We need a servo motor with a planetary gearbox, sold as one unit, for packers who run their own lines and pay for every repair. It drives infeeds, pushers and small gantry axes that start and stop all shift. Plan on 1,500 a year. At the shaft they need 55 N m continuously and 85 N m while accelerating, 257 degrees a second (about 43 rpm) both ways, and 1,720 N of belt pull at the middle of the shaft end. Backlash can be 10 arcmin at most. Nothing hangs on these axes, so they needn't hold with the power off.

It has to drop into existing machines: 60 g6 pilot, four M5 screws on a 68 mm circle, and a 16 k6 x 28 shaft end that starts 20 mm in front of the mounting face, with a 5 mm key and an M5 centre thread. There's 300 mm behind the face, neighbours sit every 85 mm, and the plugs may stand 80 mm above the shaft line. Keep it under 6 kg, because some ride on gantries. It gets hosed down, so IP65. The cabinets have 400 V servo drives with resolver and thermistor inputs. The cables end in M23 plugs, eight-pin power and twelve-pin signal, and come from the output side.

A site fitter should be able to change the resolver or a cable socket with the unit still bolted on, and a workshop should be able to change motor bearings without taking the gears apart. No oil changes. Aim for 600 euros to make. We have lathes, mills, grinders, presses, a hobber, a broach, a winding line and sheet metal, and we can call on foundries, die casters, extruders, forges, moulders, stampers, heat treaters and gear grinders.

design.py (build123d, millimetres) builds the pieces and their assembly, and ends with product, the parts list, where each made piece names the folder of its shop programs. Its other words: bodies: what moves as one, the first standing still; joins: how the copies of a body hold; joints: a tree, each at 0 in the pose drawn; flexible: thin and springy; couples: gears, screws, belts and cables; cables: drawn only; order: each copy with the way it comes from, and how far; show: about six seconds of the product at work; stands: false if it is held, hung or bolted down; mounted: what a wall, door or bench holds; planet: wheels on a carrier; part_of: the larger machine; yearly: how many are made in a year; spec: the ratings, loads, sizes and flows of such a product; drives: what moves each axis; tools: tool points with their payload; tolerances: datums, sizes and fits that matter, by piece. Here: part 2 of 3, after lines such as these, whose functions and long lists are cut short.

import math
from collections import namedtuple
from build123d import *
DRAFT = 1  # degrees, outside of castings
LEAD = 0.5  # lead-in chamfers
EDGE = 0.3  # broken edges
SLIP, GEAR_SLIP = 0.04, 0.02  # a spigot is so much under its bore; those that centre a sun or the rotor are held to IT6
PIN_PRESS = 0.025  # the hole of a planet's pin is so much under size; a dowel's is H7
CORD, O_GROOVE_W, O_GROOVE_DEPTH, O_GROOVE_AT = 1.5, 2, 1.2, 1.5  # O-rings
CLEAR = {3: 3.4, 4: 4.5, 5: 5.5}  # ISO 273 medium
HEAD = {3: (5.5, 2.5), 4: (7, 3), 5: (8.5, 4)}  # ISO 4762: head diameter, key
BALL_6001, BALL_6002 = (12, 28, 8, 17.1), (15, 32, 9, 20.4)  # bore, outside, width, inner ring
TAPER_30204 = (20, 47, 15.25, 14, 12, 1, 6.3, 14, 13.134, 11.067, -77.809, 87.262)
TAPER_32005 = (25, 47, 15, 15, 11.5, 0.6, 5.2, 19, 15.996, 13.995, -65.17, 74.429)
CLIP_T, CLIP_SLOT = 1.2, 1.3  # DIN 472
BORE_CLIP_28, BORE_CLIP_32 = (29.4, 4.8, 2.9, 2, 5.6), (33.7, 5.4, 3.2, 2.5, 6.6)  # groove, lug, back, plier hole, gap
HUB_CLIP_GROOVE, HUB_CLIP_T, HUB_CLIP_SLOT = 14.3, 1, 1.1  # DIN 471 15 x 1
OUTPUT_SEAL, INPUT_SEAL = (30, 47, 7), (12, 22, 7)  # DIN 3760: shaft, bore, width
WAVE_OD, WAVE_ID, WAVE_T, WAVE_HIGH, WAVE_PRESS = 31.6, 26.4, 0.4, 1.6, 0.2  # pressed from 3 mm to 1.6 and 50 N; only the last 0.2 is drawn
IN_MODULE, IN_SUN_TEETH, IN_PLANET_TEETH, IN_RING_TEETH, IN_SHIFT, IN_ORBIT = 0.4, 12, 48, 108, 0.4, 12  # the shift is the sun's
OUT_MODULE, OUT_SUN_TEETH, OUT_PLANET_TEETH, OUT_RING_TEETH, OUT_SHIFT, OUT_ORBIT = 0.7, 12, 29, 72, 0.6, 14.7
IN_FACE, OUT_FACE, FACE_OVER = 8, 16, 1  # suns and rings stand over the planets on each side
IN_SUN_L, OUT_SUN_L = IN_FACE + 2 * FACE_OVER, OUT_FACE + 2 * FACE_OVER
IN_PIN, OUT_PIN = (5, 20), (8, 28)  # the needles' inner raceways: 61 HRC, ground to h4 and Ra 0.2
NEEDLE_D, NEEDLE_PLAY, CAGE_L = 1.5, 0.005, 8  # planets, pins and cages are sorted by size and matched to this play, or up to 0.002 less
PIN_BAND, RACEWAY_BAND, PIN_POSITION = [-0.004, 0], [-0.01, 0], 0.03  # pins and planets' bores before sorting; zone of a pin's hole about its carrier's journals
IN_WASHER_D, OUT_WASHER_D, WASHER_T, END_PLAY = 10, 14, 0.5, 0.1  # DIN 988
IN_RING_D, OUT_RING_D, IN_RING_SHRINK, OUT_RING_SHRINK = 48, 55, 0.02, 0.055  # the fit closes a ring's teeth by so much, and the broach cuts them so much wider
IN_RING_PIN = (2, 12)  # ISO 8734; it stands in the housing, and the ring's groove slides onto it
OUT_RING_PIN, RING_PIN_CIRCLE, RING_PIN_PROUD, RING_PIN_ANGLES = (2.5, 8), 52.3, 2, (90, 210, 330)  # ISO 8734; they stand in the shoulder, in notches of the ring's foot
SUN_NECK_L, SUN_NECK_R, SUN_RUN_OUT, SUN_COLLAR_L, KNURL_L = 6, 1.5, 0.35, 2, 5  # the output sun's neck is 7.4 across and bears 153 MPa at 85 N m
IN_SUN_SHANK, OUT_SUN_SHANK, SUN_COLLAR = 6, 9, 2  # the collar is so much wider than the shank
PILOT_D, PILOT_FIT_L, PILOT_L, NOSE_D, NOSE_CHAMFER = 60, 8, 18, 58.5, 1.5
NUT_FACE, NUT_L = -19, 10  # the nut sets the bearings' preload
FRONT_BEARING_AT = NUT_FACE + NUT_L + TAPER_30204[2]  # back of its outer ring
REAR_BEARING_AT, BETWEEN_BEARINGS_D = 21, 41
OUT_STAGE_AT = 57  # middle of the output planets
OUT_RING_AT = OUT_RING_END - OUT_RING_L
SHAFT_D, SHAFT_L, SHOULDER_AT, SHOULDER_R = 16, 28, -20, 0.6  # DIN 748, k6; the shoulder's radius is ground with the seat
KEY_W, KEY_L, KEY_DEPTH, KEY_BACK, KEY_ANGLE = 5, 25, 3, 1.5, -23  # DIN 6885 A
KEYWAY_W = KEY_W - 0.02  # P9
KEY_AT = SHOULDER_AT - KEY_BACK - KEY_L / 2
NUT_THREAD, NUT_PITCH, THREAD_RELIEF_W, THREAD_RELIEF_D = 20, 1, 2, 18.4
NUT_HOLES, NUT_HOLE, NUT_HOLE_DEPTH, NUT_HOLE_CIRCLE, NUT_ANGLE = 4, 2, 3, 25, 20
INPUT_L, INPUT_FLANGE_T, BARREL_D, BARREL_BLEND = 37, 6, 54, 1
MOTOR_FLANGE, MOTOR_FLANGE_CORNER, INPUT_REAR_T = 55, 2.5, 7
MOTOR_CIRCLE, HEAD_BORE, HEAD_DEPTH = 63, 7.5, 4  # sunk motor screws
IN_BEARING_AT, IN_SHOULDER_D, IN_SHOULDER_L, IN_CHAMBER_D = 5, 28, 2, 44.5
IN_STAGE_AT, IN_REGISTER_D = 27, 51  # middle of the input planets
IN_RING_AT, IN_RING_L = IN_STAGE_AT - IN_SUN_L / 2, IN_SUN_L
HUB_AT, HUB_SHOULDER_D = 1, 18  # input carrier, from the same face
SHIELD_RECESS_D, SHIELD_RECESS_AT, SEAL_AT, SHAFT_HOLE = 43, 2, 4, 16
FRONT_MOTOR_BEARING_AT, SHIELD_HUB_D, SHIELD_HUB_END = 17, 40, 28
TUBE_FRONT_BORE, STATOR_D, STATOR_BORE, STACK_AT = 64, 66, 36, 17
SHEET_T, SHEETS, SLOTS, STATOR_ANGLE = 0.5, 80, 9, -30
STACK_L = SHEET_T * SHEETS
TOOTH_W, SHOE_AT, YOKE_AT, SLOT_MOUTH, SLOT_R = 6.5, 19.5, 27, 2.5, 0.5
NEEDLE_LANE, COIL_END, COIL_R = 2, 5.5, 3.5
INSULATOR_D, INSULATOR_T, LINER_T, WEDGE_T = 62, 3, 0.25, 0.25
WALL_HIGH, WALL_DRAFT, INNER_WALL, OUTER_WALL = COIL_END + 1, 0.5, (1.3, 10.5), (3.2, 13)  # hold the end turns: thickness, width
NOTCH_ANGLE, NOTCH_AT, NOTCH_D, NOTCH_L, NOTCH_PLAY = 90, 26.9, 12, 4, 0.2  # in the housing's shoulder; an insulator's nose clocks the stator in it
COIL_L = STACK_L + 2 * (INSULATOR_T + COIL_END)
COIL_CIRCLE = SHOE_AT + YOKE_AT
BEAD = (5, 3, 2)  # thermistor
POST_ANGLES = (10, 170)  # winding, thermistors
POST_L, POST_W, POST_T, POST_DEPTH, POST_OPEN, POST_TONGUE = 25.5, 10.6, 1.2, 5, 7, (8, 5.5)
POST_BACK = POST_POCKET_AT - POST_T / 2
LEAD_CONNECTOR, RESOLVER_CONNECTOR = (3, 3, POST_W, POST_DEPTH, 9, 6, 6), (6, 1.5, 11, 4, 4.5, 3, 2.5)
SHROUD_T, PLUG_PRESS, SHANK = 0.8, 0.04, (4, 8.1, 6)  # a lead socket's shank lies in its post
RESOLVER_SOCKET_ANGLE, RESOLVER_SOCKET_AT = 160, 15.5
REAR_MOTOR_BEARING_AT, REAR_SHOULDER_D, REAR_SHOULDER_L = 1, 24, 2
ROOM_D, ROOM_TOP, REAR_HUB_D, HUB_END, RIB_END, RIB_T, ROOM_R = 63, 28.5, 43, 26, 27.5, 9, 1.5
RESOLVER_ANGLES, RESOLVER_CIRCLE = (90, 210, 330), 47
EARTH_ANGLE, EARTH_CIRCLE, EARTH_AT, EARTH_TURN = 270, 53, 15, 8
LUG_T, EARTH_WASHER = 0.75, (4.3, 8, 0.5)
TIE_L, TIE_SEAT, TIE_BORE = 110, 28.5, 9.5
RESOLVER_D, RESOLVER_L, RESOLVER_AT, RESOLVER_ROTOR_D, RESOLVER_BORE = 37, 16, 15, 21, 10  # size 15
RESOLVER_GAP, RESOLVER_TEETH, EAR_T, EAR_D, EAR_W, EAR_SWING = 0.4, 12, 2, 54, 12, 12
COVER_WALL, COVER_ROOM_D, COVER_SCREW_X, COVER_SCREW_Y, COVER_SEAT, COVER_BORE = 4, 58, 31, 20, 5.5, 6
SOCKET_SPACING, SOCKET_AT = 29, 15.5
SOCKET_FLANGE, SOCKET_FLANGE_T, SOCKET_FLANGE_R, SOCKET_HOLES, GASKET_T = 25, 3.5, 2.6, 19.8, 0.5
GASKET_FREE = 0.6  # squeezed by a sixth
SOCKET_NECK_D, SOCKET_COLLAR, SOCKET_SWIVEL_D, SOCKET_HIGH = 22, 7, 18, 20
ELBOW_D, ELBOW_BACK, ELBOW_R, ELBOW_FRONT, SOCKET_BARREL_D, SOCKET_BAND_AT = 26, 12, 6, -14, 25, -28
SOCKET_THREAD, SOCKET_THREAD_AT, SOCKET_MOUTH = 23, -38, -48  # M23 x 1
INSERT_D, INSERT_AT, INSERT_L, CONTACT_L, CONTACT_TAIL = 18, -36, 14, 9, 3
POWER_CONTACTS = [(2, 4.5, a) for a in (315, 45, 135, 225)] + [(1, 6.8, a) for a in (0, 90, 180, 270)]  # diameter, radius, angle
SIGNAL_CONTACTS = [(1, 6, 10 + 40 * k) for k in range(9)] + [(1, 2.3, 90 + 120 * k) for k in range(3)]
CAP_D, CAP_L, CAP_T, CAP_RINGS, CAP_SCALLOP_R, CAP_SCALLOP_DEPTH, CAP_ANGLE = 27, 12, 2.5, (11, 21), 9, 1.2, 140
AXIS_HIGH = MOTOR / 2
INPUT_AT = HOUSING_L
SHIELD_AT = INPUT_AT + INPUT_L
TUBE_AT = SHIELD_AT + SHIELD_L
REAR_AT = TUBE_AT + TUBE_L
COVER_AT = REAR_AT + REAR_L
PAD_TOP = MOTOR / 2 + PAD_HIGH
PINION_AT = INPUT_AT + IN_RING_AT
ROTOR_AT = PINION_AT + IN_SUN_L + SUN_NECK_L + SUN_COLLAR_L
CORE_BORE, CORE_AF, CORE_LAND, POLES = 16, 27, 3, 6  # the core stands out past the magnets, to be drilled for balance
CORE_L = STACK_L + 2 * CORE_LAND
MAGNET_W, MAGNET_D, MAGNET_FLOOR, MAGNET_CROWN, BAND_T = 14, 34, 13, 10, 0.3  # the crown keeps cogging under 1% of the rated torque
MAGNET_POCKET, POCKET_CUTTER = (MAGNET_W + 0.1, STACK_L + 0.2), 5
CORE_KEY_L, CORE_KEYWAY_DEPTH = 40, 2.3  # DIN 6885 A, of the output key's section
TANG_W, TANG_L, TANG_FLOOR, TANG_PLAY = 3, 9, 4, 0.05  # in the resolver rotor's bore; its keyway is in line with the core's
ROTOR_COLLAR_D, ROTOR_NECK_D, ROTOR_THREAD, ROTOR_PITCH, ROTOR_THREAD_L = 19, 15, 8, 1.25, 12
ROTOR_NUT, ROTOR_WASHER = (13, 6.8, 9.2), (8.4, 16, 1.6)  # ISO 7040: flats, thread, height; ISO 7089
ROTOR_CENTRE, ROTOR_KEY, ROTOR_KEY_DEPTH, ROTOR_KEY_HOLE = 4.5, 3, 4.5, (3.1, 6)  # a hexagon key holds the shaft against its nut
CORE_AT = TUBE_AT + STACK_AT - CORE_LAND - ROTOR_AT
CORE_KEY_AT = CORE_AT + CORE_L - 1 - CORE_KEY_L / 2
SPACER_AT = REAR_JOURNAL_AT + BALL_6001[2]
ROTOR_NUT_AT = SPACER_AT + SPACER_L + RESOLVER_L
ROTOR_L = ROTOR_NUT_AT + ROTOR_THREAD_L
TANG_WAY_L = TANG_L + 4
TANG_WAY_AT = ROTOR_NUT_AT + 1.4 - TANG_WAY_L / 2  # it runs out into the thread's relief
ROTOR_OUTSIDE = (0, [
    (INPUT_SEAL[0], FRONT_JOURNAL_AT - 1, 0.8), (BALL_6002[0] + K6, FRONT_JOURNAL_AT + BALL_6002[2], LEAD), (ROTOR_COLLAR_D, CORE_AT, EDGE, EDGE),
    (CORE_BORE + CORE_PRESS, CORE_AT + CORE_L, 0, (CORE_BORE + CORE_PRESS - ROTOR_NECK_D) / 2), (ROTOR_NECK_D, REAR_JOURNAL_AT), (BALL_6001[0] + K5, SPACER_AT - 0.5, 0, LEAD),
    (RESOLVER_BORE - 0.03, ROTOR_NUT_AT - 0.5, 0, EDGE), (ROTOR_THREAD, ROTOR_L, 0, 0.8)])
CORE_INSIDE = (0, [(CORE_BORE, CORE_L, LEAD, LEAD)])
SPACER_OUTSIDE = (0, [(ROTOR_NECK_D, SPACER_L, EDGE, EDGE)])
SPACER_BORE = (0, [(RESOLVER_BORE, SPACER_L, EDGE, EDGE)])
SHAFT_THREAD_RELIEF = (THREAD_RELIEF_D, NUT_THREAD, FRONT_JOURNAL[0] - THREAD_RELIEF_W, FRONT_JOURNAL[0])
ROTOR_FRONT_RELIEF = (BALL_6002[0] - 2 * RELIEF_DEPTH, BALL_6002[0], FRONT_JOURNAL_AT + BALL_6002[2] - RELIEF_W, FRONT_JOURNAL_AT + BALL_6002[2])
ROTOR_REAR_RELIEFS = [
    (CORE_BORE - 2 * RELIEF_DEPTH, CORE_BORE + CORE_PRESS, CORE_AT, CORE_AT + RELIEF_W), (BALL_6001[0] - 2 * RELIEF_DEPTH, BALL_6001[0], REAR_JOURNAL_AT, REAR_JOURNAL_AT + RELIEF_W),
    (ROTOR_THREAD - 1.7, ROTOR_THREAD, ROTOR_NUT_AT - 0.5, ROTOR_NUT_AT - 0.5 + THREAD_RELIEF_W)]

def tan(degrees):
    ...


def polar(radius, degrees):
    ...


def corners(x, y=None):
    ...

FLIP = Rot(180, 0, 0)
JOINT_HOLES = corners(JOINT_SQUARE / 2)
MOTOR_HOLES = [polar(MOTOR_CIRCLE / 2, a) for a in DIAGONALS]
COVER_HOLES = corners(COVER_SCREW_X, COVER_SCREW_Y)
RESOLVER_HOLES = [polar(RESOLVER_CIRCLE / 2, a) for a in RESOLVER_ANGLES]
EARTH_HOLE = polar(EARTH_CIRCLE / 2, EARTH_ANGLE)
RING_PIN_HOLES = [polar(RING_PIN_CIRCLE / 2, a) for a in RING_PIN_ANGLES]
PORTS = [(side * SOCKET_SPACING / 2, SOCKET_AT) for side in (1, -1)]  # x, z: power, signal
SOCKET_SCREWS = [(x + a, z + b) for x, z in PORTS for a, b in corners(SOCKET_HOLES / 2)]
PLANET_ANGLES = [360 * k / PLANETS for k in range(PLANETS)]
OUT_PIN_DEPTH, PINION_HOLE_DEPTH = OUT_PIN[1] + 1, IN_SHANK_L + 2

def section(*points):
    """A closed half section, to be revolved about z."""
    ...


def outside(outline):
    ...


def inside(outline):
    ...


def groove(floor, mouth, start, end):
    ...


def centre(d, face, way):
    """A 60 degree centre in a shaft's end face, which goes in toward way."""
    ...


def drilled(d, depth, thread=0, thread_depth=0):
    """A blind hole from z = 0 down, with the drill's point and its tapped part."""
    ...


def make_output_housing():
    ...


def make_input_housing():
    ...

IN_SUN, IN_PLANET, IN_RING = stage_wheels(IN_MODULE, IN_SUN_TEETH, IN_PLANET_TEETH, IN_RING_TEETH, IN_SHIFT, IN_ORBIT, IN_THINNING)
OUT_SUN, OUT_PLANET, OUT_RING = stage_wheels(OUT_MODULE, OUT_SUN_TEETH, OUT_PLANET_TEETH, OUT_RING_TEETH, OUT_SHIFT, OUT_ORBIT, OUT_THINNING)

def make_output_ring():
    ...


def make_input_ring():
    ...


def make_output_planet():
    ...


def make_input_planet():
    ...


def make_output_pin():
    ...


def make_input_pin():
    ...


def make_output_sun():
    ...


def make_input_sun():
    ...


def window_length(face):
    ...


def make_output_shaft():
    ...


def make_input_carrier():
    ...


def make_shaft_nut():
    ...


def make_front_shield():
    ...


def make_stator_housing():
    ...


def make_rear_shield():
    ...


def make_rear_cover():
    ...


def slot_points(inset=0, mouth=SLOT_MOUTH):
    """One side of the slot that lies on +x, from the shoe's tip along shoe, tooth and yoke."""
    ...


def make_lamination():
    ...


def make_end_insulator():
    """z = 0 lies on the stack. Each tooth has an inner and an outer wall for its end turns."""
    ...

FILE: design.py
def make_slot_liner():
    """It stands out past the shoes' tips, up to the needle's lane."""
    outer, inner = slot_points(0, NEEDLE_LANE), slot_points(LINER_T, NEEDLE_LANE)
    side = outer[::-1] + inner
    with BuildPart() as liner:
        with BuildSketch() as sketch:
            Polygon(*side, *[(x, -y) for x, y in side[-2:0:-1]], align=None)
            fillet(sketch.vertices().filter_by(lambda v: any(math.dist((v.X, -abs(v.Y)), p) < 1e-4 for p in outer[1:3])), SLOT_R)
        extrude(amount=STACK_L + 2 * INSULATOR_T, dir=(0, 0, 1))
    return liner.part


def make_slot_wedge():
    """Paper folded to an anchor: the wings shut the slot's mouth, and the doubled web parts the two phases, end turns too."""
    under, over = slot_points(LINER_T, 0), slot_points(LINER_T + WEDGE_T, 2 * WEDGE_T)
    corner, floor = slot_points(LINER_T + WEDGE_T)[1], under[3][0] - WEDGE_T
    wing_tip = tuple(Vector(corner) - Vector(polar(WEDGE_T, -180 / SLOTS)))[:2]
    side = [under[0], wing_tip, corner, over[0], (floor, -WEDGE_T)]
    with BuildPart() as wedge:
        with BuildSketch():
            Polygon(*side, *[(x, -y) for x, y in side[:0:-1]], align=None)
        extrude(amount=COIL_L, dir=(0, 0, 1))
    return wedge.part


def make_coil():
    """Round the tooth on +x; z = 0 is the middle of the stack."""
    lane = NEEDLE_LANE / math.cos(math.pi / SLOTS)
    with BuildPart() as coil:
        for x in (SHOE_AT + LINER_T + WEDGE_T, YOKE_AT - LINER_T):
            with BuildSketch(Plane.YZ.offset(x)):
                RectangleRounded(2 * x * tan(180 / SLOTS) - lane, COIL_L, COIL_R)
        loft(ruled=True)
        Box(STATOR_D, TOOTH_W + 2 * LINER_T, STACK_L + 2 * INSULATOR_T, mode=Mode.SUBTRACT)
    return coil.part


def make_lead_post():
    """A channel, open toward the shaft, that carries a socket from the stator through the bulkhead; x = 0 is its back."""
    with BuildPart() as post:
        with BuildSketch(Plane.YZ):
            Rectangle(POST_W, POST_L, align=(Align.CENTER, Align.MIN))
            Rectangle(*POST_TONGUE, align=(Align.CENTER, Align.MAX))
        extrude(amount=-POST_T)
        with BuildSketch(Plane.YZ.offset(-POST_T)):
            with Locations(*[(side * (POST_W - POST_T) / 2, POST_OPEN) for side in (-1, 1)]):
                Rectangle(POST_T, POST_L - POST_OPEN, align=(Align.CENTER, Align.MIN))
        extrude(amount=-POST_DEPTH, taper=DRAFT)
    return post.part


def make_thermistor():
    with BuildPart() as bead:
        Box(*BEAD, align=(Align.CENTER, Align.CENTER, Align.MIN))
        fillet(bead.edges().filter_by(Axis.X), 0.6)
    return bead.part


def make_motor_shaft():
    with BuildPart() as shaft:
        revolve(outside(ROTOR_OUTSIDE), Axis.Z)
        for relief in (ROTOR_FRONT_RELIEF, *ROTOR_REAR_RELIEFS):
            revolve(groove(*relief), Axis.Z, mode=Mode.SUBTRACT)
        with Locations(Plane((0, 0, 0), z_dir=(0, 0, -1))):
            add(drilled(IN_SUN_SHANK, PINION_HOLE_DEPTH), mode=Mode.SUBTRACT)
        revolve(centre(IN_SUN_SHANK + 2 * LEAD, 0, 1), Axis.Z, mode=Mode.SUBTRACT)
        revolve(centre(ROTOR_CENTRE, ROTOR_L, -1), Axis.Z, mode=Mode.SUBTRACT)
        with Locations((0, 0, ROTOR_L)):
            add(drilled(*ROTOR_KEY_HOLE), mode=Mode.SUBTRACT)
        with BuildSketch(Plane.XY.offset(ROTOR_L)):
            RegularPolygon(ROTOR_KEY / 2, 6, major_radius=False)
        extrude(amount=-ROTOR_KEY_DEPTH, mode=Mode.SUBTRACT)
        for floor, z, length, width in ((CORE_BORE / 2 - KEY_DEPTH, CORE_KEY_AT, CORE_KEY_L, KEYWAY_W), (TANG_FLOOR, TANG_WAY_AT, TANG_WAY_L, TANG_W + TANG_PLAY)):
            with BuildSketch(Plane.YZ.offset(floor)):
                with Locations((0, z)):
                    SlotOverall(length, width, rotation=90)
            extrude(amount=KEY_W, mode=Mode.SUBTRACT)
    return shaft.part


def make_rotor_core():
    """Each flat has a pocket for its magnet, between two ribs and two end stops."""
    width, length = MAGNET_POCKET
    with BuildPart() as pocket:
        with BuildSketch(Plane.XZ.offset(-MAGNET_FLOOR)):
            with Locations((0, CORE_L / 2)):
                Rectangle(width, length)
                with GridLocations(width - POCKET_CUTTER, 0, 2, 1):
                    Rectangle(POCKET_CUTTER, CORE_L)
        extrude(amount=MAGNET_FLOOR - CORE_AF / 2)
    with BuildPart() as core:
        with BuildSketch():
            RegularPolygon(CORE_AF / 2, POLES, major_radius=False)
            Rectangle(CORE_BORE / 2 + CORE_KEYWAY_DEPTH, KEY_W + 0.02, align=(Align.MIN, Align.CENTER), mode=Mode.SUBTRACT)
        extrude(amount=CORE_L)
        revolve(inside(CORE_INSIDE), Axis.Z, mode=Mode.SUBTRACT)
        with PolarLocations(0, POLES):
            add(pocket.part, mode=Mode.SUBTRACT)
    return core.part


def make_magnet():
    with BuildPart() as magnet:
        with BuildSketch():
            with Locations((0, MAGNET_D / 2 - MAGNET_CROWN)):
                Circle(MAGNET_CROWN)
            with Locations((0, MAGNET_FLOOR)):
                Rectangle(MAGNET_W, MAGNET_D, align=(Align.CENTER, Align.MIN), mode=Mode.INTERSECT)
        extrude(amount=STACK_L)
    return magnet.part


def ring(bore, d, length, edge=0):
    with BuildPart() as part:
        revolve(outside((0, [(d, length, edge, edge)])), Axis.Z)
        revolve(inside((0, [(bore, length, edge, edge)])), Axis.Z, mode=Mode.SUBTRACT)
    return part.part


def make_rotor_band():
    """Wound taut from crown to crown."""
    with BuildPart() as band:
        for radius, mode in ((MAGNET_CROWN + BAND_T, Mode.ADD), (MAGNET_CROWN, Mode.SUBTRACT)):
            with BuildSketch():
                RegularPolygon(MAGNET_D / 2 - MAGNET_CROWN, POLES, rotation=90)
                offset(amount=radius)
            extrude(amount=STACK_L, mode=mode)
    return band.part


def make_resolver_spacer():
    with BuildPart() as spacer:
        revolve(outside(SPACER_OUTSIDE), Axis.Z)
        revolve(inside(SPACER_BORE), Axis.Z, mode=Mode.SUBTRACT)
    return spacer.part


# ---- Bought units
def make_resolver_stator():
    bore, ears = RESOLVER_ROTOR_D + 2 * RESOLVER_GAP, HUB_END - RESOLVER_AT
    with BuildPart() as stator:
        with BuildSketch(Plane.XY.offset(ears)):
            for angle in RESOLVER_ANGLES:
                with PolarLocations(EAR_D / 4, 1, angle):
                    Rectangle(EAR_D / 2, EAR_W)
            Circle(EAR_D / 2, mode=Mode.INTERSECT)
            for angle in RESOLVER_ANGLES:  # slots to set the zero
                SlotArc(Edge.make_circle(RESOLVER_CIRCLE / 2, start_angle=angle - EAR_SWING / 2, end_angle=angle + EAR_SWING / 2), CLEAR[3], mode=Mode.SUBTRACT)
        extrude(amount=EAR_T)
        revolve(outside((0, [(RESOLVER_D - SLIP, RESOLVER_L, LEAD, EDGE)])), Axis.Z)
        revolve(inside((0, [(bore, RESOLVER_L - 3), (RESOLVER_D - 3, RESOLVER_L)])), Axis.Z, mode=Mode.SUBTRACT)
    return stator.part


def make_resolver_winding():
    bore = RESOLVER_ROTOR_D + 2 * RESOLVER_GAP
    with BuildPart() as winding:
        add(ring(bore + 2, RESOLVER_D - 3, 1))
        with BuildSketch():
            with PolarLocations((bore + RESOLVER_D - 1) / 4, RESOLVER_TEETH):
                RectangleRounded(3.6, 5.4, 1)
        extrude(amount=3)
    return winding.part


def make_resolver_rotor():
    with BuildPart() as rotor:
        add(ring(RESOLVER_BORE, RESOLVER_ROTOR_D, RESOLVER_L, EDGE))
        with Locations((TANG_FLOOR + 2 * TANG_PLAY, 0, RESOLVER_L - LEAD)):
            Box(2, TANG_W, TANG_L, align=(Align.MIN, Align.CENTER, Align.MAX))
    return rotor.part


def ways(size):
    count, pitch = size[:2]
    return [pitch * (k - (count - 1) / 2) for k in range(count)]


def plug_nose(size, coding, over=0):
    """A plug's nose and its socket's mouth: one bevelled corner keys them, and its side codes them."""
    width, depth = size[2] - 2 * SHROUD_T, size[3] - 2 * SHROUD_T + over
    with BuildSketch() as nose:
        Rectangle(depth, width)
        chamfer(nose.vertices().sort_by_distance((depth, coding * width))[0], depth / 3)
    return nose.sketch


def inner_socket(size, coding, shank=False):
    """Its mouth is toward +z; its pins are left out"""
    _, _, width, depth, length, nose, _ = size
    with BuildPart() as socket:
        Box(depth, width, length, align=(Align.CENTER, Align.CENTER, Align.MIN))
        with Locations((0, 0, length - nose)):
            add(extrude(plug_nose(size, coding), amount=nose, mode=Mode.PRIVATE), mode=Mode.SUBTRACT)
        chamfer(socket.faces().sort_by(Axis.Z)[-1].inner_wires()[0].edges(), EDGE)
        if shank:
            with Locations((depth / 2, 0)):
                Box(*SHANK, align=(Align.MAX, Align.CENTER, Align.MAX))
    return socket.part


def inner_plug(size, coding):
    """z = 0 lies on its socket's mouth."""
    _, _, width, depth, _, nose, grip = size
    with BuildPart() as plug:
        Box(depth, width, grip, align=(Align.CENTER, Align.CENTER, Align.MIN))
        fillet(plug.edges().filter_by(Axis.Z), SHROUD_T)
        extrude(plug_nose(size, coding, PLUG_PRESS), amount=-nose)
    return plug.part


UPRIGHT = Plane((0, 0, 0), x_dir=(1, 0, 0), z_dir=(0, 1, 0))


def socket_plate(thickness):
    with BuildPart() as plate:
        with BuildSketch(UPRIGHT):
            RectangleRounded(SOCKET_FLANGE, SOCKET_FLANGE, SOCKET_FLANGE_R)
            Circle(SOCKET_SWIVEL_D / 2, mode=Mode.SUBTRACT)
            with Locations(*corners(SOCKET_HOLES / 2)):
                Circle(3.2 / 2, mode=Mode.SUBTRACT)
        extrude(amount=thickness)
    return plate.part


def make_socket_gasket():
    return socket_plate(GASKET_FREE)


def make_socket_flange():
    with BuildPart() as flange:
        add(socket_plate(SOCKET_FLANGE_T))
        with BuildSketch(UPRIGHT):
            Circle(SOCKET_NECK_D / 2)
            Circle(SOCKET_SWIVEL_D / 2, mode=Mode.SUBTRACT)
        extrude(amount=SOCKET_COLLAR)
    return flange.part


def make_socket_elbow():
    barrel = [(SOCKET_THREAD, SOCKET_THREAD_AT, LEAD), (SOCKET_BARREL_D, SOCKET_BAND_AT, LEAD, EDGE), (SOCKET_BARREL_D - 1, SOCKET_BAND_AT + 1),
              (SOCKET_BARREL_D, ELBOW_FRONT - 2, EDGE, EDGE), (SOCKET_BARREL_D - 2, ELBOW_FRONT), (ELBOW_D, ELBOW_BACK, LEAD)]
    with BuildPart() as head:
        revolve(outside((SOCKET_MOUTH, barrel)), Axis.Z)
        fillet(head.edges().sort_by(Axis.Z)[-1], ELBOW_R)
    with BuildPart() as room:
        revolve(inside((SOCKET_MOUTH, [(SOCKET_THREAD - 3, INSERT_AT - LEAD), (INSERT_D - 0.4, INSERT_AT), (INSERT_D, INSERT_AT + INSERT_L), (INSERT_D - 1, ELBOW_BACK - 3)])), Axis.Z)
    with BuildPart() as elbow:
        with BuildSketch(UPRIGHT.offset(SOCKET_COLLAR)):
            Circle(SOCKET_NECK_D / 2)
        extrude(amount=SOCKET_HIGH - SOCKET_COLLAR)
        with Locations((0, SOCKET_HIGH)):
            add(head.part)
        with BuildSketch(UPRIGHT.offset(1)):
            Circle(SOCKET_SWIVEL_D / 2)
        extrude(amount=SOCKET_COLLAR)
        with Locations((0, SOCKET_HIGH)):
            add(room.part, mode=Mode.SUBTRACT)
        with BuildSketch(UPRIGHT):
            Circle(SOCKET_SWIVEL_D / 2 - 1.5)
        extrude(amount=SOCKET_HIGH, mode=Mode.SUBTRACT)
    return elbow.part


def socket_insert(contacts):
    with BuildPart() as insert:
        Cylinder(INSERT_D / 2, INSERT_L, align=(Align.CENTER, Align.CENTER, Align.MIN))
        with Locations((0, INSERT_D / 2 - 0.8, 0)):
            Box(2, 1, CONTACT_L, align=(Align.CENTER, Align.CENTER, Align.MAX))  # keys the plug
        with BuildSketch(Plane.XY.offset(-CONTACT_L)):
            for d, radius, angle in contacts:
                with Locations(polar(radius, angle)):
                    Circle(d / 2)
        extrude(amount=CONTACT_L + INSERT_L + CONTACT_TAIL)
    return insert.part


def make_power_insert():
    return socket_insert(POWER_CONTACTS)


def make_signal_insert():
    return socket_insert(SIGNAL_CONTACTS)


def make_socket_cap():
    with BuildPart() as cap:
        Cylinder(CAP_D / 2, CAP_L, align=(Align.CENTER, Align.CENTER, Align.MIN))
        fillet(cap.edges().sort_by(Axis.Z)[0], 1)
        revolve(inside((CAP_T, [(SOCKET_THREAD, CAP_L)])), Axis.Z, mode=Mode.SUBTRACT)
        inner, outer = (d / 2 for d in CAP_RINGS)
        revolve(section((inner, 0), (outer, 0), (outer - 1, 1), (inner + 1, 1)), Axis.Z, mode=Mode.SUBTRACT)
        with BuildSketch():
            with PolarLocations(CAP_D / 2 + CAP_SCALLOP_R - CAP_SCALLOP_DEPTH, 2):
                Circle(CAP_SCALLOP_R)  # finger grips
        extrude(amount=CAP_L, mode=Mode.SUBTRACT)
    return cap.part


def make_earth_lug():
    """Crimp ring terminal M4; the wire leaves along +x."""
    with BuildPart() as lug:
        with BuildSketch():
            Circle(4)
            Rectangle(7, 2.8, align=(Align.MIN, Align.CENTER))
            Circle(4.3 / 2, mode=Mode.SUBTRACT)
        extrude(amount=LUG_T)
        with BuildSketch(Plane.YZ.offset(6.2)):
            with Locations((0, 1.65)):
                Circle(1.65)
                Circle(0.9, mode=Mode.SUBTRACT)
        extrude(amount=4.8)
    return lug.part


# ---- Standard parts
def screw(size, length):
    """ISO 4762."""
    head, key = HEAD[size]
    with BuildPart() as part:
        revolve(outside((-length, [(size, 0, 0.12 * size), (head, size, 0, 0.1 * size)])), Axis.Z)
        with BuildSketch(Plane.XY.offset(size)):
            RegularPolygon(key / 2, 6, major_radius=False)
        extrude(amount=-0.55 * size, mode=Mode.SUBTRACT)
    return part.part


def make_rotor_nut():
    flats, body, high = ROTOR_NUT
    with BuildPart() as nut:
        with BuildSketch():
            RegularPolygon(flats / 2, 6, major_radius=False)
        extrude(amount=body)
        revolve(outside((0, [(flats / math.cos(math.pi / 6), body, 1, 1)])), Axis.Z, mode=Mode.INTERSECT)
        revolve(outside((body, [(flats - 0.8, high, 0, 0.9)])), Axis.Z)
        revolve(inside((0, [(ROTOR_THREAD, high)])), Axis.Z, mode=Mode.SUBTRACT)
    return nut.part


def make_earth_washer():
    bore, d, thickness = EARTH_WASHER
    with BuildPart() as washer:
        with BuildSketch():
            Circle(d / 2)
            Circle(bore / 2, mode=Mode.SUBTRACT)
            with PolarLocations(d / 2, 11):
                Rectangle(2, 0.3, mode=Mode.SUBTRACT)
        extrude(amount=thickness)
    return washer.part


def dowel(d, length):
    with BuildPart() as pin:
        revolve(outside((0, [(d, length, 0.07 * d, 0.05 * d)])), Axis.Z)
    return pin.part


def parallel_key(length):
    with BuildPart() as key:
        with BuildSketch():
            SlotOverall(length, KEY_W)
        extrude(amount=KEY_W)
        chamfer(key.faces().sort_by(Axis.Z)[0].edges() + key.faces().sort_by(Axis.Z)[-1].edges(), EDGE)
    return key.part


def o_ring(bore):
    with BuildPart() as part:
        Torus((bore - CORD) / 2, CORD / 2)
    return part.part


def ball_track(size, play=0):
    bore, od, width, _ = size
    with BuildSketch(Plane.XZ) as ball:
        with Locations(((bore + od) / 4, width / 2)):
            Circle(0.14 * (od - bore) + play)
    return ball.sketch


def ball_inner(size):
    with BuildPart() as part:
        add(ring(size[0], size[3], size[2], EDGE))
        revolve(ball_track(size, 0.02), Axis.Z, mode=Mode.SUBTRACT)
    return part.part


def ball_outer(size):
    with BuildPart() as part:
        add(ring(size[3] + 0.1, size[1], size[2], EDGE))
        revolve(ball_track(size), Axis.Z)
        for start in (0, size[2] - EDGE):
            revolve(groove(size[1] - 4.5, size[3], start, start + EDGE), Axis.Z, mode=Mode.SUBTRACT)
    return part.part


def open_outer(size):
    with BuildPart() as part:
        add(ring(size[0] + size[1] - size[3], size[1], size[2], EDGE))
        revolve(ball_track(size), Axis.Z)
    return part.part


def taper_outer(size):
    _, od, _, _, width, corner, _, _, angle, _, apex, _ = size
    with BuildPart() as cup:
        Cylinder(od / 2, width, align=(Align.CENTER, Align.CENTER, Align.MIN))
        fillet(cup.edges().filter_by(GeomType.CIRCLE).sort_by(Axis.Z)[0], corner)
        Cone(0.04 - apex * tan(angle), 0.04 + (width - apex) * tan(angle), width, align=(Align.CENTER, Align.CENTER, Align.MIN), mode=Mode.SUBTRACT)
    return cup.part


def taper_inner(size):
    """The inner ring with rollers and cage."""
    bore, od, total, width, _, corner, roller, rollers, angle, lean, apex, reach = size
    half, long = angle - lean, 0.68 * width
    low, high = total - 0.87 * width, total - 0.19 * width
    r_low, r_high = ((z - apex) * tan(lean - half) + 0.05 for z in (low, high))
    cage, flare = (bore + od) / 4 + 0.2 * roller, 0.41 * width * tan(lean)
    with BuildPart() as cone:
        with Locations((0, 0, (low + high) / 2)):
            Cone(cage - flare, cage + flare, 0.82 * width)
            Cone(cage - flare - 0.12 * roller, cage + flare - 0.12 * roller, 0.82 * width, mode=Mode.SUBTRACT)
        with Locations(*[Rot(0, 0, 360 * k / rollers) * Pos(0, 0, apex) * Rot(0, lean, 0) * Pos(0, 0, reach) for k in range(rollers)]):
            Cone((reach - long / 2) * tan(half), (reach + long / 2) * tan(half), long)
        revolve(section((bore / 2, total - width), (r_low + 0.12 * roller, total - width), (r_low + 0.12 * roller, low), (r_low, low), (r_high, high),
                        (r_high + 0.35 * roller, high), (r_high + 0.35 * roller, total), (bore / 2, total)), Axis.Z)
        fillet(cone.edges().filter_by(GeomType.CIRCLE).group_by(Axis.Z)[-1].sort_by(SortBy.RADIUS)[0], corner)
    return cone.part


def needle_cage(pin):
    middle = (pin[0] + NEEDLE_D) / 2
    with BuildPart() as cage:
        Cylinder(middle + 0.25 * NEEDLE_D, CAGE_L - 0.2)
        Cylinder(middle - 0.2 * NEEDLE_D, CAGE_L, mode=Mode.SUBTRACT)
        with PolarLocations(middle, pin[0] + 4):
            Cylinder(NEEDLE_D / 2 - 0.01, CAGE_L - 1.8)
    return cage.part


def shaft_seal(size, dust_lip=False):
    """DIN 3760; the air side is z = 0."""
    r, h, w = size[0] / 2, (size[1] - size[0]) / 2, size[2]
    case = [(0.93, 0), (1, 0.1), (1, 0.9), (0.93, 1), (0.76, 1), (0.72, 0.95), (0.72, 0.28)]
    lip = [(0.3, 0.28), (0.25, 0.42), (0.3, 0.56), (0.3, 0.76), (0.36, 0.8), (0.36, 0.88), (0.3, 0.95), (0.23, 0.95), (0, 0.72), (0.205, 0.28)]
    lip += [(0, 0.16), (0, 0.1), (0.2, 0.1), (0.3, 0)] if dust_lip else [(0.22, 0)]
    with BuildPart() as seal:
        revolve(section(*[(r + a * h, b * w) for a, b in case], *[(r + a * w, b * w) for a, b in lip]), Axis.Z)
        if dust_lip:
            revolve(groove(2 * (r + 0.7 * h), 2 * (r + 0.35 * h), 0, EDGE), Axis.Z, mode=Mode.SUBTRACT)
            with PolarLocations(r + 0.56 * h, 6, 20):
                Box(1.6, 0.8, 1.8, mode=Mode.SUBTRACT)
    return seal.part


def bore_circlip(size):
    floor, lug, back, hole, gap = size
    outer = floor / 2
    reach, across = outer - lug + hole, gap / 2 + hole
    turn = math.asin(across / reach)
    with BuildPart() as clip:
        with BuildSketch() as flat:
            Circle(outer + back)
            with Locations((0, -0.2 * back)):
                Circle(outer - 0.8 * back, mode=Mode.SUBTRACT)
            with Locations(Rot(0, 0, math.degrees(turn)) * Pos(-gap / 4, -outer)):
                Rectangle(2 * hole + gap / 2, 2 * lug)
            mirror(about=Plane.YZ)
            Circle(outer, mode=Mode.INTERSECT)
            Rectangle(gap, floor, align=(Align.CENTER, Align.MAX), mode=Mode.SUBTRACT)
            fillet(flat.vertices(), 0.2 * back)
            with Locations(*[(side * across, -reach * math.cos(turn)) for side in (-1, 1)]):
                Circle(hole / 2, mode=Mode.SUBTRACT)
        extrude(amount=CLIP_T)
    return clip.part


def make_hub_circlip():
    inner, lug, back, hole, wide, gap = HUB_CLIP_GROOVE / 2, 3.6, 2.2, 1.7, 3.4, 3.8
    across = (gap + wide) / 2
    with BuildPart() as clip:
        with BuildSketch():
            with Locations((0, 0.2 * back)):
                Circle(inner + 0.8 * back)
            with Locations((-across, -0.6 * inner), (across, -0.6 * inner)):
                Rectangle(wide, inner + lug, align=(Align.CENTER, Align.MAX))
            Circle(inner + lug, mode=Mode.INTERSECT)
            Circle(inner, mode=Mode.SUBTRACT)
            Rectangle(gap, inner + 2 * lug, align=(Align.CENTER, Align.MAX), mode=Mode.SUBTRACT)
            with Locations(*[(side * across, -math.sqrt((inner + lug - hole) ** 2 - across**2)) for side in (-1, 1)]):
                Circle(hole / 2, mode=Mode.SUBTRACT)
        extrude(amount=HUB_CLIP_T)
    return clip.part


def make_wave_spring():
    wave = (WAVE_HIGH + WAVE_PRESS - WAVE_T) / 2
    rims = [Edge.make_spline([(*polar(d / 2, a), wave + wave * math.cos(math.radians(3 * a))) for a in range(0, 360, 10)], periodic=True) for d in (WAVE_ID, WAVE_OD)]
    with BuildPart() as spring:
        extrude(Face.make_surface_from_curves(*rims), amount=WAVE_T, dir=(0, 0, 1))
    return spring.part


# ---- Places
UNIT = Plane((0, 0, AXIS_HIGH), x_dir=(-1, 0, 0), z_dir=(0, 1, 0)).location


def at(z, angle=0, x=0, y=0):
    """On the shaft line, z behind the mounting face, turned by angle and then moved off it."""
    return UNIT * Pos(0, 0, z) * Rot(0, 0, angle) * Pos(x, y)


def planet_turn(carrier, planet, ring):
    """How a planet stands on its carrier to mesh with the ring."""
    return -carrier * ring.teeth / planet.teeth


def sun_turn(carrier, sun, planet, ring):
    return carrier + (planet.teeth * (180 - planet_turn(carrier, planet, ring)) - 180) % 360 / sun.teeth


def washer_places(face):
    return -window_length(face) / 2, window_length(face) / 2 - WASHER_T


OUT_PINS = [at(OUT_STAGE_AT, KEY_ANGLE + a, OUT_ORBIT) for a in PLANET_ANGLES]
IN_PINS = [at(INPUT_AT + IN_STAGE_AT, a, IN_ORBIT) for a in PLANET_ANGLES]
STACK_FRONT = TUBE_AT + STACK_AT
TOOTH_ANGLES = [STATOR_ANGLE + 360 * k / SLOTS for k in range(SLOTS)]
COIL_FRONT, COIL_REAR = (STACK_FRONT + (STACK_L + side * COIL_L) / 2 for side in (-1, 1))
SOCKETS = [at(REAR_AT + z, 0, x, PAD_TOP + GASKET_T) for x, z in PORTS]
POST_AT = STACK_FRONT + STACK_L + INSULATOR_T + WALL_HIGH
LEAD_SOCKET_X, RESOLVER_END = POST_BACK - POST_DEPTH / 2, REAR_AT + RESOLVER_AT + RESOLVER_L
LEAD_SOCKETS = [at(POST_AT + POST_L, a, LEAD_SOCKET_X) for a in POST_ANGLES]
RESOLVER_SOCKET = at(RESOLVER_END, RESOLVER_SOCKET_ANGLE, RESOLVER_SOCKET_AT)
O_RING_AT = O_GROOVE_AT + O_GROOVE_W / 2

if __name__ == "__main__":
    output_planet, input_planet, lamination, end_insulator = make_output_planet(), make_input_planet(), make_lamination(), make_end_insulator()
    output_pin, input_pin = make_output_pin(), make_input_pin()
    output_cage, input_cage = needle_cage(OUT_PIN), needle_cage(IN_PIN)

    output_washer, input_washer = ring(OUT_PIN[0] + 0.06, OUT_WASHER_D, WASHER_T), ring(IN_PIN[0] + 0.06, IN_WASHER_D, WASHER_T)
    liner, slot_wedge, coil, thermistor, magnet = make_slot_liner(), make_slot_wedge(), make_coil(), make_thermistor(), make_magnet()
    gasket, socket_flange, elbow, cap = make_socket_gasket(), make_socket_flange(), make_socket_elbow(), make_socket_cap()
    m3x8, m3x12, m4x10, m4x12, tie_bolt, motor_o_ring = screw(3, 8), screw(3, 12), screw(4, 10), screw(4, 12), screw(5, TIE_L), o_ring(STATOR_D)
    inner_6002, ring_pin, lead_post = ball_inner(BALL_6002), dowel(*OUT_RING_PIN), make_lead_post()
    assembly = Compound(children=[
        at(0) * make_output_housing(),  # Output housing-1
        at(0, KEY_ANGLE) * make_output_shaft(),  # Output shaft-1
        at(KEY_AT, KEY_ANGLE, SHAFT_D / 2 - KEY_DEPTH) * Rot(0, 90, 0) * parallel_key(KEY_L),  # Key-1
        at(NUT_FACE, NUT_ANGLE) * make_shaft_nut(),  # Shaft nut-1
        at(-PILOT_L) * shaft_seal(OUTPUT_SEAL, dust_lip=True),  # Output seal-1
        at(FRONT_BEARING_AT) * FLIP * taper_outer(TAPER_30204),  # Front taper bearing outer ring-1
        at(FRONT_BEARING_AT) * FLIP * taper_inner(TAPER_30204),  # Front taper bearing inner ring-1
        at(REAR_BEARING_AT) * taper_outer(TAPER_32005),  # Rear taper bearing outer ring-1
        at(REAR_BEARING_AT) * taper_inner(TAPER_32005),  # Rear taper bearing inner ring-1
        at(OUT_RING_AT) * make_output_ring(),  # Output ring gear-1
        *[at(OUT_RING_AT + RING_PIN_PROUD - OUT_RING_PIN[1], 0, *p) * ring_pin for p in RING_PIN_HOLES],  # Output ring pin
        *[p * Pos(0, 0, -OUT_FACE / 2) * Rot(0, 0, planet_turn(KEY_ANGLE, OUT_PLANET, OUT_RING)) * output_planet for p in OUT_PINS],  # Output planet
        *[p * Pos(0, 0, -OUT_PIN[1] / 2) * output_pin for p in OUT_PINS],  # Output planet pin
        *[p * Pos(0, 0, side * CAGE_L / 2) * output_cage for p in OUT_PINS for side in (-1, 1)],  # Output needle cage
        *[p * Pos(0, 0, z) * output_washer for p in OUT_PINS for z in washer_places(OUT_FACE)],  # Output thrust washer
        at(INPUT_AT + HUB_AT - SUN_COLLAR_L - SUN_NECK_L - OUT_SUN_L, sun_turn(KEY_ANGLE, OUT_SUN, OUT_PLANET, OUT_RING)) * make_output_sun(),  # Output sun-1
        at(INPUT_AT) * make_input_housing(),  # Input housing-1
        at(INPUT_AT - O_RING_AT) * o_ring(OUT_RING_D),  # Gearbox O-ring-1
        *[at(INPUT_AT + INPUT_FLANGE_T, 0, *p) * m4x12 for p in JOINT_HOLES],  # Gearbox screw
        at(INPUT_AT) * make_input_carrier(),  # Input carrier-1
        at(INPUT_AT + IN_BEARING_AT) * open_outer(BALL_6002),  # Carrier bearing outer ring-1
        at(INPUT_AT + IN_BEARING_AT) * inner_6002,  # Carrier bearing inner ring-1
        at(INPUT_AT + IN_BEARING_AT - CLIP_T) * bore_circlip(BORE_CLIP_32),  # Carrier bearing circlip-1
        at(INPUT_AT + IN_BEARING_AT - HUB_CLIP_T) * make_hub_circlip(),  # Hub circlip-1
        at(INPUT_AT + IN_RING_AT) * make_input_ring(),  # Input ring gear-1
        at(INPUT_AT + IN_RING_AT + IN_RING_L - IN_RING_PIN[1], 0, 0, IN_RING_D / 2) * dowel(*IN_RING_PIN),  # Input ring pin-1
        *[p * Pos(0, 0, -IN_FACE / 2) * input_planet for p in IN_PINS],  # Input planet
        *[p * Pos(0, 0, -IN_PIN[1] / 2) * input_pin for p in IN_PINS],  # Input planet pin
        *[p * input_cage for p in IN_PINS],  # Input needle cage
        *[p * Pos(0, 0, z) * input_washer for p in IN_PINS for z in washer_places(IN_FACE)],  # Input thrust washer
        at(PINION_AT, sun_turn(0, IN_SUN, IN_PLANET, IN_RING)) * make_input_sun(),  # Input sun-1
        at(SHIELD_AT) * make_front_shield(),  # Front shield-1
        at(SHIELD_AT - O_RING_AT) * o_ring(IN_REGISTER_D),  # Flange O-ring-1
        *[at(SHIELD_AT - INPUT_REAR_T + HEAD_DEPTH, 0, *p) * FLIP * m4x10 for p in MOTOR_HOLES],  # Motor screw
        at(SHIELD_AT + SEAL_AT + INPUT_SEAL[2]) * FLIP * shaft_seal(INPUT_SEAL),  # Input seal-1
        at(SHIELD_AT + FRONT_MOTOR_BEARING_AT - WAVE_HIGH) * make_wave_spring(),  # Wave spring-1
        at(SHIELD_AT + FRONT_MOTOR_BEARING_AT) * ball_outer(BALL_6002),  # Front motor bearing outer ring-1
        at(SHIELD_AT + FRONT_MOTOR_BEARING_AT) * inner_6002,  # Front motor bearing inner ring-1
        at(TUBE_AT + O_RING_AT) * o_ring(TUBE_FRONT_BORE),  # Shield O-ring-1
        at(TUBE_AT) * make_stator_housing(),  # Stator housing-1
        *[at(STACK_FRONT + k * SHEET_T, STATOR_ANGLE) * lamination for k in range(SHEETS)],  # Lamination
        *[p * end_insulator for p in (at(STACK_FRONT, NOTCH_ANGLE) * FLIP, at(STACK_FRONT + STACK_L, NOTCH_ANGLE))],  # End insulator
        *[at(STACK_FRONT - INSULATOR_T, a + 180 / SLOTS) * liner for a in TOOTH_ANGLES],  # Slot liner
        *[at(STACK_FRONT + STACK_L / 2, a) * coil for a in TOOTH_ANGLES],  # Stator coil
        *[at(COIL_FRONT, a + 180 / SLOTS) * slot_wedge for a in TOOTH_ANGLES],  # Slot wedge
        *[at(COIL_REAR, a, COIL_CIRCLE / 2) * thermistor for a in TOOTH_ANGLES[3:6]],  # Thermistor
        *[at(POST_AT, a, POST_BACK + POST_T) * lead_post for a in POST_ANGLES],  # Lead post
        LEAD_SOCKETS[0] * inner_socket(LEAD_CONNECTOR, 1, shank=True),  # Winding socket-1
        LEAD_SOCKETS[1] * inner_socket(LEAD_CONNECTOR, -1, shank=True),  # Thermistor socket-1
        LEAD_SOCKETS[0] * Pos(0, 0, LEAD_CONNECTOR[4]) * inner_plug(LEAD_CONNECTOR, 1),  # Winding plug-1
        LEAD_SOCKETS[1] * Pos(0, 0, LEAD_CONNECTOR[4]) * inner_plug(LEAD_CONNECTOR, -1),  # Thermistor plug-1
        at(ROTOR_AT) * make_motor_shaft(),  # Motor shaft-1
        at(ROTOR_AT + CORE_KEY_AT, 0, CORE_BORE / 2 - KEY_DEPTH) * Rot(0, 90, 0) * parallel_key(CORE_KEY_L),  # Core key-1
        at(ROTOR_AT + CORE_AT) * make_rotor_core(),  # Rotor core-1
        *[at(STACK_FRONT, 360 * k / POLES) * magnet for k in range(POLES)],  # Rotor magnet
        at(STACK_FRONT) * make_rotor_band(),  # Rotor band-1
        at(REAR_AT) * make_rear_shield(),  # Rear shield-1
        *[at(z - O_RING_AT) * motor_o_ring for z in (REAR_AT, COVER_AT)],  # Rear O-ring
        *[at(REAR_AT + TIE_SEAT, 0, *p) * tie_bolt for p in JOINT_HOLES],  # Tie bolt
        at(REAR_AT + REAR_MOTOR_BEARING_AT) * ball_outer(BALL_6001),  # Rear motor bearing outer ring-1
        at(REAR_AT + REAR_MOTOR_BEARING_AT) * ball_inner(BALL_6001),  # Rear motor bearing inner ring-1
        at(REAR_AT + REAR_MOTOR_BEARING_AT - CLIP_T) * bore_circlip(BORE_CLIP_28),  # Rear bearing circlip-1
        at(ROTOR_AT + SPACER_AT) * make_resolver_spacer(),  # Resolver spacer-1
        at(REAR_AT + RESOLVER_AT) * make_resolver_rotor(),  # Resolver rotor-1
        at(ROTOR_AT + ROTOR_NUT_AT) * ring(*ROTOR_WASHER),  # Rotor washer-1
        at(ROTOR_AT + ROTOR_NUT_AT + ROTOR_WASHER[2]) * make_rotor_nut(),  # Rotor nut-1
        at(REAR_AT + RESOLVER_AT) * make_resolver_stator(),  # Resolver stator-1
        at(REAR_AT + RESOLVER_AT + RESOLVER_L - 3) * make_resolver_winding(),  # Resolver winding-1
        RESOLVER_SOCKET * inner_socket(RESOLVER_CONNECTOR, 1),  # Resolver socket-1
        RESOLVER_SOCKET * Pos(0, 0, RESOLVER_CONNECTOR[4]) * inner_plug(RESOLVER_CONNECTOR, 1),  # Resolver plug-1
        *[at(REAR_AT + HUB_END + EAR_T, 0, *p) * m3x8 for p in RESOLVER_HOLES],  # Resolver screw
        at(REAR_AT + EARTH_AT, 0, *EARTH_HOLE) * Rot(0, 0, EARTH_TURN) * make_earth_lug(),  # Earth lug-1
        at(REAR_AT + EARTH_AT + LUG_T, 0, *EARTH_HOLE) * make_earth_washer(),  # Earth washer-1
        at(REAR_AT + EARTH_AT + LUG_T + EARTH_WASHER[2], 0, *EARTH_HOLE) * screw(4, 8),  # Earth screw-1
        at(COVER_AT) * make_rear_cover(),  # Rear cover-1
        *[at(COVER_AT + COVER_SEAT, 0, *p) * m3x12 for p in COVER_HOLES],  # Cover screw
        *[p * Pos(0, -(GASKET_T + GASKET_FREE) / 2) * gasket for p in SOCKETS],  # Socket gasket
        *[p * socket_flange for p in SOCKETS],  # Socket flange
        *[at(REAR_AT + z, 0, x, PAD_TOP + GASKET_T + SOCKET_FLANGE_T) * Rot(-90, 0, 0) * m3x8 for x, z in SOCKET_SCREWS],  # Socket screw
        SOCKETS[0] * elbow,  # Power socket-1
        SOCKETS[1] * elbow,  # Signal socket-1
        SOCKETS[0] * Pos(0, SOCKET_HIGH, INSERT_AT) * make_power_insert(),  # Power insert-1
        SOCKETS[1] * Pos(0, SOCKET_HIGH, INSERT_AT) * make_signal_insert(),  # Signal insert-1
        *[p * Pos(0, SOCKET_HIGH, SOCKET_MOUTH - CAP_T) * Rot(0, 0, CAP_ANGLE) * cap for p in SOCKETS],  # Socket cap
    ])


# ---- Wiring
POWER_WIRE, FINE_WIRE, BEND = 1.6, 0.9, 3.6  # 0.5 and 0.14 mm2 in PTFE; bend radius in diameters
LINK_WIRE = 0.9  # the winding wire itself, in sleeving
# From the M23 sockets: contact, colour, y of the run to the rear, z of the loop from the shield's front face, way of the inner plug
PHASE_LEADS = [(0, "black", 18, 39, 2), (1, "brown", 20.5, 41, 1), (2, "grey", 23.5, 43.2, 0)]
EARTH_LEAD, EARTH_BEND = (3, "green", 21, 38), (15, -20.5)
RESOLVER_LEADS = [(0, "white", 24, 42, 0), (1, "brown", 24, 43, 2), (2, "red", 20, 44, 4), (3, "black", 20, 42, 1), (4, "yellow", 20, 44, 5), (5, "blue", 18, 43, 3)]
THERMISTOR_LEADS = [(8, "white", 22, 40, 0), (9, "white", 18, 38, 2)]
TAIL_AT = REAR_AT + SOCKET_AT + INSERT_AT + INSERT_L + CONTACT_TAIL
LEAD_PLUG_TOP, RESOLVER_PLUG_TOP = (z + size[4] + size[6] for z, size in ((POST_AT + POST_L, LEAD_CONNECTOR), (RESOLVER_END, RESOLVER_CONNECTOR)))


def world(x, y, z):
    return [round(v, 2) for v in (UNIT * Pos(x, y, z)).position]


def wire(d, colour, *path):
    """A lead along straight runs with round bends."""
    path = [Vector(world(*p)) for p in path]
    runs = [(b - a).normalized() for a, b in zip(path, path[1:])]
    through = [(path[0], runs[0])]
    for corner, before, after in zip(path[1:], runs, runs[1:]):
        cut = BEND * d * tan(before.get_angle(after) / 2)
        through += [(corner - before * cut, before), (corner + after * cut, after)]
    through.append((path[-1], runs[-1]))
    return {"d": d, "finish": f"{colour} plastic", "through": [["frame", list(p), list(way)] for p, way in through]}


def turned(x, y, degrees):
    return tuple(Vector(x, y).rotate(Axis.Z, degrees))[:2]


def pigtail(socket, contact, run, loop):
    """From a contact's tail round the elbow, down the port, and back past the resolver's hub."""
    x, y = polar(*(POWER_CONTACTS, SIGNAL_CONTACTS)[socket][contact][1:])
    high, across, drop = PAD_TOP + GASKET_T + SOCKET_HIGH + y, PORTS[socket][0] + 0.75 * x, REAR_AT + SOCKET_AT + 0.75 * y
    return (PORTS[socket][0] + x, high, TAIL_AT), (across, high, drop), (across, run, drop), (across, run, REAR_AT + loop)


def plugged_lead(socket, contact, colour, run, loop, way, resolver=False):
    x, angle, size, top = (RESOLVER_SOCKET_AT, RESOLVER_SOCKET_ANGLE, RESOLVER_CONNECTOR, RESOLVER_PLUG_TOP) if resolver else (LEAD_SOCKET_X, POST_ANGLES[socket], LEAD_CONNECTOR, LEAD_PLUG_TOP)
    end = turned(x, ways(size)[way], angle)
    return wire((POWER_WIRE, FINE_WIRE)[socket], colour, *pigtail(socket, contact, run, loop), (*end, REAR_AT + loop), (*end, top))


def earth_lead(contact, colour, run, loop):
    z = REAR_AT + EARTH_AT + 1.65
    barrel = [(EARTH_HOLE[0] + x, EARTH_HOLE[1] + y, z) for x, y in (polar(17, EARTH_TURN), polar(8, EARTH_TURN))]
    return wire(POWER_WIRE, colour, *pigtail(0, contact, run, loop), (*EARTH_BEND, REAR_AT + loop), *barrel)


def down_post(post, way, to):
    """From a lead socket's shank down its post."""
    place = turned(LEAD_SOCKET_X, ways(LEAD_CONNECTOR)[way], POST_ANGLES[post])
    return (*place, POST_AT + POST_L - SHANK[2]), (*place, to)


def coil_leads():
    """The ends of the first three coils: the middle one lies under the post."""
    r, lift = COIL_CIRCLE / 2, COIL_REAR + 3.6
    beside = [wire(LINK_WIRE, "orange", *down_post(0, way, lift), (*polar(r, TOOTH_ANGLES[way]), lift), (*polar(r, TOOTH_ANGLES[way]), COIL_REAR)) for way in (0, 2)]
    return [*beside, wire(LINK_WIRE, "orange", *down_post(0, 1, COIL_REAR))]


def arc(radius, start, end, z):
    steps = max(round(abs(end - start) / 28), 1)
    return [(*polar(radius, start + (end - start) * k / steps), z) for k in range(steps + 1)]


def link(radius, start, end, face, lift):
    """A jumper that rises off the end windings, runs round, and comes down again."""
    return (*polar(radius, start), face), *arc(radius, start, end, face + lift), (*polar(radius, end), face)


def thermistor_chain():
    first, middle, last = TOOTH_ANGLES[3:6]
    top, r = COIL_REAR + BEAD[2], COIL_CIRCLE / 2
    return [wire(FINE_WIRE, "white", *down_post(1, 0, top + 3.6), *arc(r + 2, middle + 12, first, top + 3.6), (*polar(r + 2, first), top)),
            wire(FINE_WIRE, "white", *link(r - 2, first, middle - 2, top, 3.6)),
            wire(FINE_WIRE, "white", *link(r - 1, middle + 2, last, top, 3.6)),
            wire(FINE_WIRE, "white", *down_post(1, 2, top + 8), (*polar(r + 1.5, last + 2), top))]


def named(piece, *numbers):
    return [f"{piece}-{n}" for n in numbers]


def every(piece, count):
    return named(piece, *range(1, count + 1))


def rings(bearing):
    return [f"{bearing} outer ring-1", f"{bearing} inner ring-1"]


def bearing(name, bought, inner_grams, outer_grams):
    steel = {"bought": bought, "material": "bearing steel 100Cr6", "finish": "ground steel"}
    return {f"{name} outer ring": {**steel, "grams": outer_grams}, f"{name} inner ring": {**steel, "grams": inner_grams}}


def put(copies, way=None, travel=None, **more):
    step = {"put": [copies] if isinstance(copies, str) else copies, **more}
    return {**step, "from": way, "travel": travel} if way else step


def outward(angle):
    x, y = polar(1, angle)
    return [-x, 0, y]


def cages(stage, k):
    return named("Output needle cage", 2 * k - 1, 2 * k) if stage == "Output" else named("Input needle cage", k)


def planet_steps(stage, carrier_angle):
    """Each planet goes into its window with needles and washers, and its pin is pressed in from the rear."""
    steps = []
    for k, angle in enumerate(PLANET_ANGLES, 1):
        way, group = outward(carrier_angle + angle), f"{stage.lower()} planet {k}"
        steps += [{"group": group, "steps": [put(f"{stage} planet-{k}"), *[put(cage, REAR, 20) for cage in cages(stage, k)]]}, put(f"@{group}", way, 25),
                  put(named(f"{stage} thrust washer", 2 * k - 1, 2 * k), way, 25), put(f"{stage} planet pin-{k}", REAR, 35)]
    return steps


def thread(male, d, pitch, start, end):
    return {"male": male, "d": d, "pitch": pitch, "from": [0, 0, start], "to": [0, 0, end]}


def fit(d, z, size, centre=(0, 0), **more):
    return {"at": [*centre, z], "d": d, "size": size, **more}


def spigot_fits(bore, length, face=0, way=-1):
    """The lands on each side of the O-ring, on a spigot that centres a sun or the rotor."""
    return [fit(bore - GEAR_SLIP, face + way * z, "js6") for z in (length - 1, O_GROOVE_AT / 2)]


def pin_fits(pin, orbit, middle):
    """A carrier's pin holes, in both cheeks."""
    return [fit(pin[0] - PIN_PRESS, middle + side * (pin[1] / 2 - 2), "H7", polar(orbit, a), position=PIN_POSITION) for a in PLANET_ANGLES for side in (-1, 1)]


def hinge(name, on, place):
    return {"name": name, "type": "hinge", "on": on, "moves": name, "at": list(place.position), "axis": REAR}


FRONT, REAR, TOP = [0, -1, 0], [0, 1, 0], [0, 0, 1]
PAINT, GEAR_STEEL, SHAFT_STEEL, RACE_STEEL = "#35363a paint", "case-hardening steel 16MnCr5", "alloy steel 42CrMo4", "bearing steel 100Cr6"
SPRING = {"material": "spring steel", "finish": "blackened spring steel", "flexible": True}
HARD_PIN = {"material": "hardened steel, 550 to 650 HV", "finish": "ground steel"}
RESOLVER = "resolver size 15, 2 poles, 7 V 7 kHz"
POWER_SOCKET, SIGNAL_SOCKET = "angled socket M23, 8 pins, 630 V 30 A", "angled socket M23, 12 pins, 160 V 7 A"
SOCKET_SHELL = {"material": "zinc", "finish": "#505155 paint", "grams": 75,
                "threads": [{"male": True, "d": SOCKET_THREAD, "pitch": 1, "from": [0, SOCKET_HIGH, SOCKET_MOUTH], "to": [0, SOCKET_HIGH, SOCKET_THREAD_AT]}]}
SOCKET_INSERT = {"material": "PBT-GF30 with gold-plated brass contacts", "finish": "dark grey plastic", "grams": 9}
CONNECTOR = {"material": "PA46-GF30 V0 with gold-plated crimp contacts", "finish": "#e6e0d0 plastic"}
SHAFT_MIDDLE = world(0, 0, SHOULDER_AT - SHAFT_L / 2)

product = {
    "name": "Servo gearmotor with two-stage planetary gearbox",
    "yearly": 1500,
    "pieces": {
        "Output housing": {"folder": "output_housing", "material": "ductile iron", "finish": PAINT},  # pilot and mounting face are masked and stay bare
        "Output shaft": {"folder": "output_shaft", "material": SHAFT_STEEL, "finish": "ground steel", "threads": [thread(True, NUT_THREAD, NUT_PITCH, SHOULDER_AT, SHAFT_THREAD_RELIEF[2])]},
        "Shaft nut": {"folder": "shaft_nut", "material": SHAFT_STEEL, "finish": "ground steel", "threads": [thread(False, NUT_THREAD, NUT_PITCH, 0, NUT_L)]},
        "Output ring gear": {"folder": "output_ring", "material": SHAFT_STEEL, "finish": "steel"},
        "Output planet": {"folder": "output_planet", "material": GEAR_STEEL, "finish": "steel"},
        "Output planet pin": {"folder": "output_pin", "material": RACE_STEEL, "finish": "ground steel"},
        "Output sun": {"folder": "output_sun", "material": GEAR_STEEL, "finish": "steel"},
        "Input housing": {"folder": "input_housing", "material": "ductile iron", "finish": PAINT},
        "Input carrier": {"folder": "input_carrier", "material": SHAFT_STEEL, "finish": "steel"},
        "Input ring gear": {"folder": "input_ring", "material": SHAFT_STEEL, "finish": "steel"},
        "Input planet": {"folder": "input_planet", "material": GEAR_STEEL, "finish": "steel"},
        "Input planet pin": {"folder": "input_pin", "material": RACE_STEEL, "finish": "ground steel"},
        "Input sun": {"folder": "input_sun", "material": GEAR_STEEL, "finish": "steel"},
        "Front shield": {"folder": "front_shield", "material": "aluminium A356", "finish": PAINT},
        "Stator housing": {"folder": "stator_housing", "material": "aluminium 6063-T6", "finish": PAINT},
        "Lamination": {"folder": "lamination", "material": "electrical steel M400-50A", "finish": "steel"},
        "End insulator": {"folder": "end_insulator", "material": "PPS-GF40", "finish": "#8a6f4d plastic"},
        "Lead post": {"folder": "lead_post", "material": "PPS-GF40", "finish": "#8a6f4d plastic"},
        "Motor shaft": {"folder": "motor_shaft", "material": SHAFT_STEEL, "finish": "ground steel"},
        "Rotor core": {"folder": "rotor_core", "material": "steel C45", "finish": "steel"},
        "Resolver spacer": {"folder": "resolver_spacer", "material": "stainless steel 303", "finish": "stainless steel"},
        "Rear shield": {"folder": "rear_shield", "material": "aluminium A356", "finish": PAINT},
        "Rear cover": {"folder": "rear_cover", "material": "aluminium A356", "finish": PAINT},
        "Key": {"bought": "parallel key DIN6885 A 5 x 5 x 25, steel C45", "material": "steel C45", "finish": "bright steel", "grams": 4.7},
        "Core key": {"bought": "parallel key DIN6885 A 5 x 5 x 40, steel C45", "material": "steel C45", "finish": "bright steel", "grams": 7.6},
        "Output seal": {"bought": "rotary shaft seal 30 x 47 x 7, type AS, FKM", "material": "rubber FKM", "finish": "#3a3038 rubber", "grams": 16},
        "Input seal": {"bought": "rotary shaft seal 12 x 22 x 7, type A, FKM", "material": "rubber FKM", "finish": "#3a3038 rubber", "grams": 4},
        **bearing("Front taper bearing", "taper roller bearing 30204, 20 x 47 x 15.25", 80, 40),
        **bearing("Rear taper bearing", "taper roller bearing 32005, 25 x 47 x 15", 74, 36),
        **bearing("Carrier bearing", "deep groove ball bearing 6002 C3, open, 15 x 32 x 9", 10, 19),  # runs in the oil; it lets the output sun find its middle
        **bearing("Front motor bearing", "deep groove ball bearing 6002-2Z C3, 15 x 32 x 9", 10, 20),
        **bearing("Rear motor bearing", "deep groove ball bearing 6001-2Z C3, 12 x 28 x 8", 7, 15),
